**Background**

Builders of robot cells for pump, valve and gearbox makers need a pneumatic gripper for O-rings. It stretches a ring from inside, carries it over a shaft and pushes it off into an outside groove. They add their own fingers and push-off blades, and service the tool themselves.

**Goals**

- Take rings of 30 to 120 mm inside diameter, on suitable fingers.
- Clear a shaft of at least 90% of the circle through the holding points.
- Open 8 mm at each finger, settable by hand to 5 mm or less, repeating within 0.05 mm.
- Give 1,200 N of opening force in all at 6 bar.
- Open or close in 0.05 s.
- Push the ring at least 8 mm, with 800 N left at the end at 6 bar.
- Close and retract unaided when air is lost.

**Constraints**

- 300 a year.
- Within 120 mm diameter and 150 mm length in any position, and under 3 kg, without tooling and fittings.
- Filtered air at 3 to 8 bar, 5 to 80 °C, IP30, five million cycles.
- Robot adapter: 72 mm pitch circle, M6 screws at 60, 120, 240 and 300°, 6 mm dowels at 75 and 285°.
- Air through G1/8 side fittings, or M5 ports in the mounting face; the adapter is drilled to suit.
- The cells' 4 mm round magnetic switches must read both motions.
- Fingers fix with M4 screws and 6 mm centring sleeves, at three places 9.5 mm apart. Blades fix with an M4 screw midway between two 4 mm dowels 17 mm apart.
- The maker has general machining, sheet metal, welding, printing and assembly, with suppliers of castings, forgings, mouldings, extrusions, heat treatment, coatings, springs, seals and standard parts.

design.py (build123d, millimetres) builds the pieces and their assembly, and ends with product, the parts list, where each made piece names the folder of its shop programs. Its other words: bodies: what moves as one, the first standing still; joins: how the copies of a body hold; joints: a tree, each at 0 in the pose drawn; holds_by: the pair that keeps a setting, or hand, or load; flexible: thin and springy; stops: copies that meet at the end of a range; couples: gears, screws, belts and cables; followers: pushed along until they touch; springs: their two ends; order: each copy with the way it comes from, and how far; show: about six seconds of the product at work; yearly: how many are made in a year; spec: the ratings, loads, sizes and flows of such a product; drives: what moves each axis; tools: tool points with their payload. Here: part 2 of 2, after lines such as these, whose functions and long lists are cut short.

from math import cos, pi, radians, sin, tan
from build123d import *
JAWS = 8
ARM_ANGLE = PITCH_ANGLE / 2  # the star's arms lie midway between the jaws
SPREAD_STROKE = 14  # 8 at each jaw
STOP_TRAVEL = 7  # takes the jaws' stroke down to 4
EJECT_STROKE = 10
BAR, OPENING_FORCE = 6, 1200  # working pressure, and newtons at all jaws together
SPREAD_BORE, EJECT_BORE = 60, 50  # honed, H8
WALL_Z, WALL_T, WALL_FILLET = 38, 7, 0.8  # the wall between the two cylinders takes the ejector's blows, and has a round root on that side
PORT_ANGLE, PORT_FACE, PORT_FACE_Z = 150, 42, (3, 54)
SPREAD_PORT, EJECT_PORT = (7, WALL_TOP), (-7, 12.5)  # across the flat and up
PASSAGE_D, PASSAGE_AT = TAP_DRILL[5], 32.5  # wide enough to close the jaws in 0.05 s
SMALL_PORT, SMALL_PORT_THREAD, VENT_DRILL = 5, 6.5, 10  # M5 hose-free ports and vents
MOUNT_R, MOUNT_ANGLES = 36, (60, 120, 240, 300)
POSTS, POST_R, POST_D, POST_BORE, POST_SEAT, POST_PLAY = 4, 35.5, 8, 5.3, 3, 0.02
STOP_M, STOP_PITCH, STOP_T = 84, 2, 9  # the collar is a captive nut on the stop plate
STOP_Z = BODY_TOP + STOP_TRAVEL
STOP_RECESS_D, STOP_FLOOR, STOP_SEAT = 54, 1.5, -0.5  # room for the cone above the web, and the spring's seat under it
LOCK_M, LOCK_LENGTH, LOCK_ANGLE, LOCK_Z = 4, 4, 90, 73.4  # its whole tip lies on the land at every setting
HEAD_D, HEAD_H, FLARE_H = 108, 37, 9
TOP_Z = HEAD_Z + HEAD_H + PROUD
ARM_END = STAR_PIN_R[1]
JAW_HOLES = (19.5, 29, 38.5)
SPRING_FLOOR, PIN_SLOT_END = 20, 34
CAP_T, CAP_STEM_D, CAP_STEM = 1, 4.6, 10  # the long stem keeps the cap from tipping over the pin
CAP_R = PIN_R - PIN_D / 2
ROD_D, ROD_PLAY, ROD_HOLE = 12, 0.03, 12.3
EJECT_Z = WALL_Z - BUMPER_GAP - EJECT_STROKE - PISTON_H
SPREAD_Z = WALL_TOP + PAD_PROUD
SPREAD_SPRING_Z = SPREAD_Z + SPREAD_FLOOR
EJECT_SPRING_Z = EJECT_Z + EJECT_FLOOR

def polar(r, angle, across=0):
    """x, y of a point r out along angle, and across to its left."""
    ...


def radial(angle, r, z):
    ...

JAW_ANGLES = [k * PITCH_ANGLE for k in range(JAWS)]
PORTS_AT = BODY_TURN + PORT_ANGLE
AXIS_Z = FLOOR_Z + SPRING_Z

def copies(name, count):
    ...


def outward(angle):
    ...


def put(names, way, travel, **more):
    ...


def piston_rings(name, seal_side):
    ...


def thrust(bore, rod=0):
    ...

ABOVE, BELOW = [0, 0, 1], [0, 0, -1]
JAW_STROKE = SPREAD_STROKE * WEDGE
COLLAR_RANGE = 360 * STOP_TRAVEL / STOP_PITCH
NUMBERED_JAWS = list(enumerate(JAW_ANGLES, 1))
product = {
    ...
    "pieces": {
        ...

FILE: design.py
        "Ejector magnet": {"bought": "rubber-bonded NdFeB piston magnet, slit, for bore 50", "material": "rubber NBR", "finish": "dark grey rubber", "grams": 7},
        "Guide bush": {"bought": "ISO 3547 bronze bush 12 x 14 x 6", "material": "phosphor bronze", "finish": "bronze"},
        "Cover circlip": {"bought": "DIN 472 circlip 55 x 2", "material": "spring steel", "finish": "blackened steel", "flexible": True},
    },
    "bodies": {
        "frame": ["Body-1", "Head-1"],
        "spreader": ["Spreading piston-1", "Cone-1", "Spreading piston seal-1", "Spreading guide band-1", "Spreading magnet-1", "Rod seal-2", "Guide bush-1", "Guide bush-2", "Return pad-1"],
        "ejector": ["Ejector piston-1", "Ejector rod-1", "Star-1", "Rod screw-1", "Rod screw-2", "Ejector piston seal-1", "Ejector guide band-1", "Ejector magnet-1", "Rod seal-3",
                    "Ejector bumper-1"],
        "collar": ["Collar-1", "Lock screw-1"],
        "stop": ["Stop plate-1"],
        **{f"jaw {n}": [f"Jaw-{n}"] for n, a in NUMBERED_JAWS},
    },
    # Head screws (4 N m), rod screws (8 N m) and cone (10 N m) are set with thread locker, plugs and breathers with sealant; they count as plain threads
    "joins": [
        *[[pin, "Head-1", "press"] for pin in copies("Jaw pin", JAWS)],
        ["Guide bush-1", "Spreading piston-1", "press"],
        ["Guide bush-2", "Cone-1", "press"],
        ["Ejector bumper-1", "Ejector rod-1", "press"],
        ["Return pad-1", "Spreading piston-1", "press"],
        ["Return pad-2", "Base cover-1", "press"],
        ["Cover circlip-1", "Body-1", "snap"],
    ],
    "joints": [
        # The spread ends sooner by as much as the stop plate is lowered; its range is that at the top setting
        {"name": "spread", "type": "slide", "on": "frame", "moves": "spreader", "at": [0, 0, SPREAD_Z], "axis": ABOVE, "range": [0, SPREAD_STROKE]},
        {"name": "eject", "type": "slide", "on": "frame", "moves": "ejector", "at": [0, 0, EJECT_Z], "axis": ABOVE, "range": [0, EJECT_STROKE]},
        # About 1 N m turns it, with the air off and the lock screw eased, which 0.5 N m tightens again; the screw has no joint of its own
        {"name": "adjust", "type": "hinge", "on": "frame", "moves": "collar", "at": [0, 0, LOCK_Z], "axis": ABOVE, "range": [0, COLLAR_RANGE], "holds_by": ["Lock screw-1", "Body-1"]},
        {"name": "stroke stop", "type": "slide", "on": "frame", "moves": "stop", "at": [0, 0, LOCK_Z], "axis": ABOVE, "range": [-STOP_TRAVEL, 0]},
        *[{"name": f"jaw {n}", "type": "slide", "on": "frame", "moves": f"jaw {n}", "at": radial(a, JAW_HOLES[1], AXIS_Z), "axis": outward(a), "range": [0, JAW_STROKE]} for n, a in NUMBERED_JAWS],
    ],
    # The spread ends metal on metal, which its repeatability of 0.05 needs; the ring's pull only grows on the way there, and it arrives with 0.02 J.
    # When a ring lets go, the ejector's bumper takes up to 2.3 J at about 5 kN, and passes it straight into the body.
    "stops": [
        {"joint": "spread", "at": 0, "between": ["Return pad-1", "Body-1"]},
        {"joint": "spread", "at": SPREAD_STROKE, "between": ["Spreading piston-1", "Stop plate-1"]},
        {"joint": "eject", "at": 0, "between": ["Ejector piston-1", "Return pad-2"]},
        {"joint": "eject", "at": EJECT_STROKE, "between": ["Ejector bumper-1", "Body-1"]},
        {"joint": "adjust", "at": 0, "between": ["Stop plate-1", "Thrust washer-1"]},
        {"joint": "adjust", "at": COLLAR_RANGE, "between": ["Stop plate-1", "Body-1"]},
    ],
    "couples": [{"follows": "stroke stop", "drive": "adjust", "ratio": -STOP_PITCH / 360, "between": ["Stop plate-1", "Collar-1"]}],
    "followers": [{"joint": f"jaw {n}", "between": [f"Jaw-{n}", "Cone-1"], "toward": -1} for n, a in NUMBERED_JAWS],
    "springs": [
        {"copy": "Spreading spring-1", "from": ["spreader", [0, 0, SPREAD_SPRING_Z]], "to": ["stop", [0, 0, STOP_Z + STOP_SEAT]]},
        {"copy": "Ejector spring-1", "from": ["ejector", [0, 0, EJECT_SPRING_Z]], "to": ["frame", [0, 0, WALL_Z]]},
        *[{"copy": f"Jaw spring-{n}", "from": [f"jaw {n}", radial(a, SPRING_FLOOR, AXIS_Z)], "to": ["frame", radial(a, CAP_R - CAP_T, AXIS_Z)]} for n, a in NUMBERED_JAWS],
    ],
    # Supply: filtered air at 6 bar (3 to 8) from two 3/2 valves of the machine, whose stop button dumps it; the upper G1/8 port spreads, the lower ejects.
    # The machine's fittings throttle the air both ways, to 0.05 s a stroke.
    # There is no electric part: the machine's 24 V cylinder switches slide into the C-slots and read the two piston magnets.
    # At 6 bar the spreading piston keeps 1450 N after spring and seals. At a friction of 0.15, cone and slots gain 1.1 and the jaw springs take 65,
    # which leaves 1530 N at the jaws' tops; the rated 1200 N holds up to a friction of 0.22.
    # Lithium EP grease with MoS2 (NLGI 2): 4 g packed round the cone, which lifts it onto the ramps at each stroke, and a film in T-slots, grease grooves and spring bores
    # and on the collar's thread, land and washer. It is topped up after five million cycles through the gaps that open at the jaws' noses. Bores, rod and seals take pneumatic grease.
    # "rated" and "peak" are the pistons' bare thrust at 6 and 8 bar; the ejector keeps 1000 N at the end of its stroke.
    "drives": [
        {"joint": "spread", "by": ["Body-1", "Spreading piston-1"], "rated": thrust(SPREAD_BORE, ROD_D), "peak": thrust(SPREAD_BORE, ROD_D) * 8 / BAR, "speed": 280, "brake": False},
        {"joint": "eject", "by": ["Body-1", "Ejector piston-1"], "rated": thrust(EJECT_BORE), "peak": thrust(EJECT_BORE) * 8 / BAR, "speed": 200, "brake": False},
    ],
    "tools": [{"on": "Star-1", "at": [0, 0, TOP_Z], "payload_kg": 0.5}],
    "order": [
        {"put": ["Body-1"]},
        put("Rod seal-1", ABOVE, 40),
        put(copies("Post", POSTS), ABOVE, 10),
        {"group": "cone", "steps": [{"put": ["Cone-1"]}, put("Guide bush-2", ABOVE, 20)]},
        {"group": "spreader", "steps": [{"put": ["Spreading piston-1"]}, put("Rod seal-2", BELOW, 12), put("Guide bush-1", BELOW, 10), put("Return pad-1", BELOW, 5),
                                        *piston_rings("Spreading", ABOVE), put("Spreading spring-1", ABOVE, 40), put("Stop plate-1", ABOVE, 25), put("@cone", ABOVE, 25),
                                        put("Collar-1", ABOVE, 35)]},
        put("@spreader", ABOVE, 55),
        put("Thrust washer-1", ABOVE, 15),
        *[{"group": f"jaw {n}", "steps": [{"put": [f"Jaw-{n}"]}, put(f"Jaw spring-{n}", outward(a), 26), put(f"Spring cap-{n}", outward(a), 10)]} for n, a in NUMBERED_JAWS],
        # The head is built face down, on the star. One arm pushes each jaw in by the free half of its cap until its nose meets the star, and the other presses the pin in behind the cap.
        # The star then holds the jaws 0.5 further in than closed, where the cone enters under their ramps.
        {"group": "head", "steps": [{"put": ["Head-1"]}, put("Star-1", ABOVE, 20),
                                    *[step for n, a in NUMBERED_JAWS for step in (put(f"@jaw {n}", outward(a), 45), put(f"Jaw pin-{n}", BELOW, 25))]]},
        put("@head", ABOVE, 25),
        put(copies("Head screw", POSTS), BELOW, 110),
        {"group": "ejector", "steps": [{"put": ["Ejector piston-1"]}, put("Rod seal-3", ABOVE, 10), *piston_rings("Ejector", BELOW), put("Ejector rod-1", ABOVE, 15),
                                       put("Rod screw-2", BELOW, 20), put("Ejector bumper-1", ABOVE, 100), put("Ejector spring-1", ABOVE, 110)]},
        put("@ejector", BELOW, 120),
        {"group": "cover", "steps": [{"put": ["Base cover-1"]}, put("Cover seal-1", ABOVE, 8), put("Return pad-2", ABOVE, 8)]},
        put("@cover", BELOW, 12),
        put("Cover circlip-1", BELOW, 8),
        put("Rod screw-1", ABOVE, 20),
        put(copies("Port plug", 2), BELOW, 8),
        put(copies("Breather", 2), outward(PORTS_AT), 10),
        put("Lock screw-1", outward(LOCK_ANGLE), 8),
    ],
    "show": [
        {"move": {"spread": SPREAD_STROKE}, "seconds": 0.8},
        {"move": {"eject": EJECT_STROKE}, "seconds": 0.7},
        {"move": {"spread": 0, "eject": 0}, "seconds": 0.8},
        {"move": {"adjust": COLLAR_RANGE}, "seconds": 1.5},
        {"move": {"spread": SPREAD_STROKE - STOP_TRAVEL}, "seconds": 0.5},
        {"move": {"eject": EJECT_STROKE}, "seconds": 0.5},
        {"move": {"spread": 0, "eject": 0}, "seconds": 0.6},
        {"move": {"adjust": 0}, "seconds": 1.2},
    ],
    "spec": {
        "grams": 2500,
        "size": [HEAD_D, HEAD_D, TOP_Z],
        "ip": 30,
        "mates": [["Body-1", f"PCD {2 * MOUNT_R}"], ["Body-1", "G1/8"]],
        "work": [{"drive": "spread", "by": "fluid", "out": "jaw 1", "travel": 8, "newtons": OPENING_FORCE / JAWS, "rated": thrust(SPREAD_BORE, ROD_D)}],
        "loads": [{"in": "Body-1", "bar": 8}, *[{"on": f"Jaw-{n}", "newtons": OPENING_FORCE / JAWS, "way": outward(a + 180), "at": radial(a, JAW_HOLES[1], TOP_Z)} for n, a in NUMBERED_JAWS],
                  *[{"on": "Star-1", "newtons": thrust(EJECT_BORE) / JAWS, "way": BELOW, "at": radial(a + ARM_ANGLE, ARM_END, TOP_Z)} for a in JAW_ANGLES]],
        # Each cylinder is fed from its side port, or from its base port once the plug is out and the side port is shut
        "flows": [{"of": "air", "bar": BAR, "in": [*polar(out, PORTS_AT, across), level], "out": radial(PORTS_AT + 180, 21, z + stroke / 4), "open": {joint: stroke}, "bore": 4}
                  for joint, stroke, (across, z) in (("spread", SPREAD_STROKE, SPREAD_PORT), ("eject", EJECT_STROKE, EJECT_PORT))
                  for out, level in ((PORT_FACE - 2, z), (PASSAGE_AT, SMALL_PORT_THREAD))],
    },
}
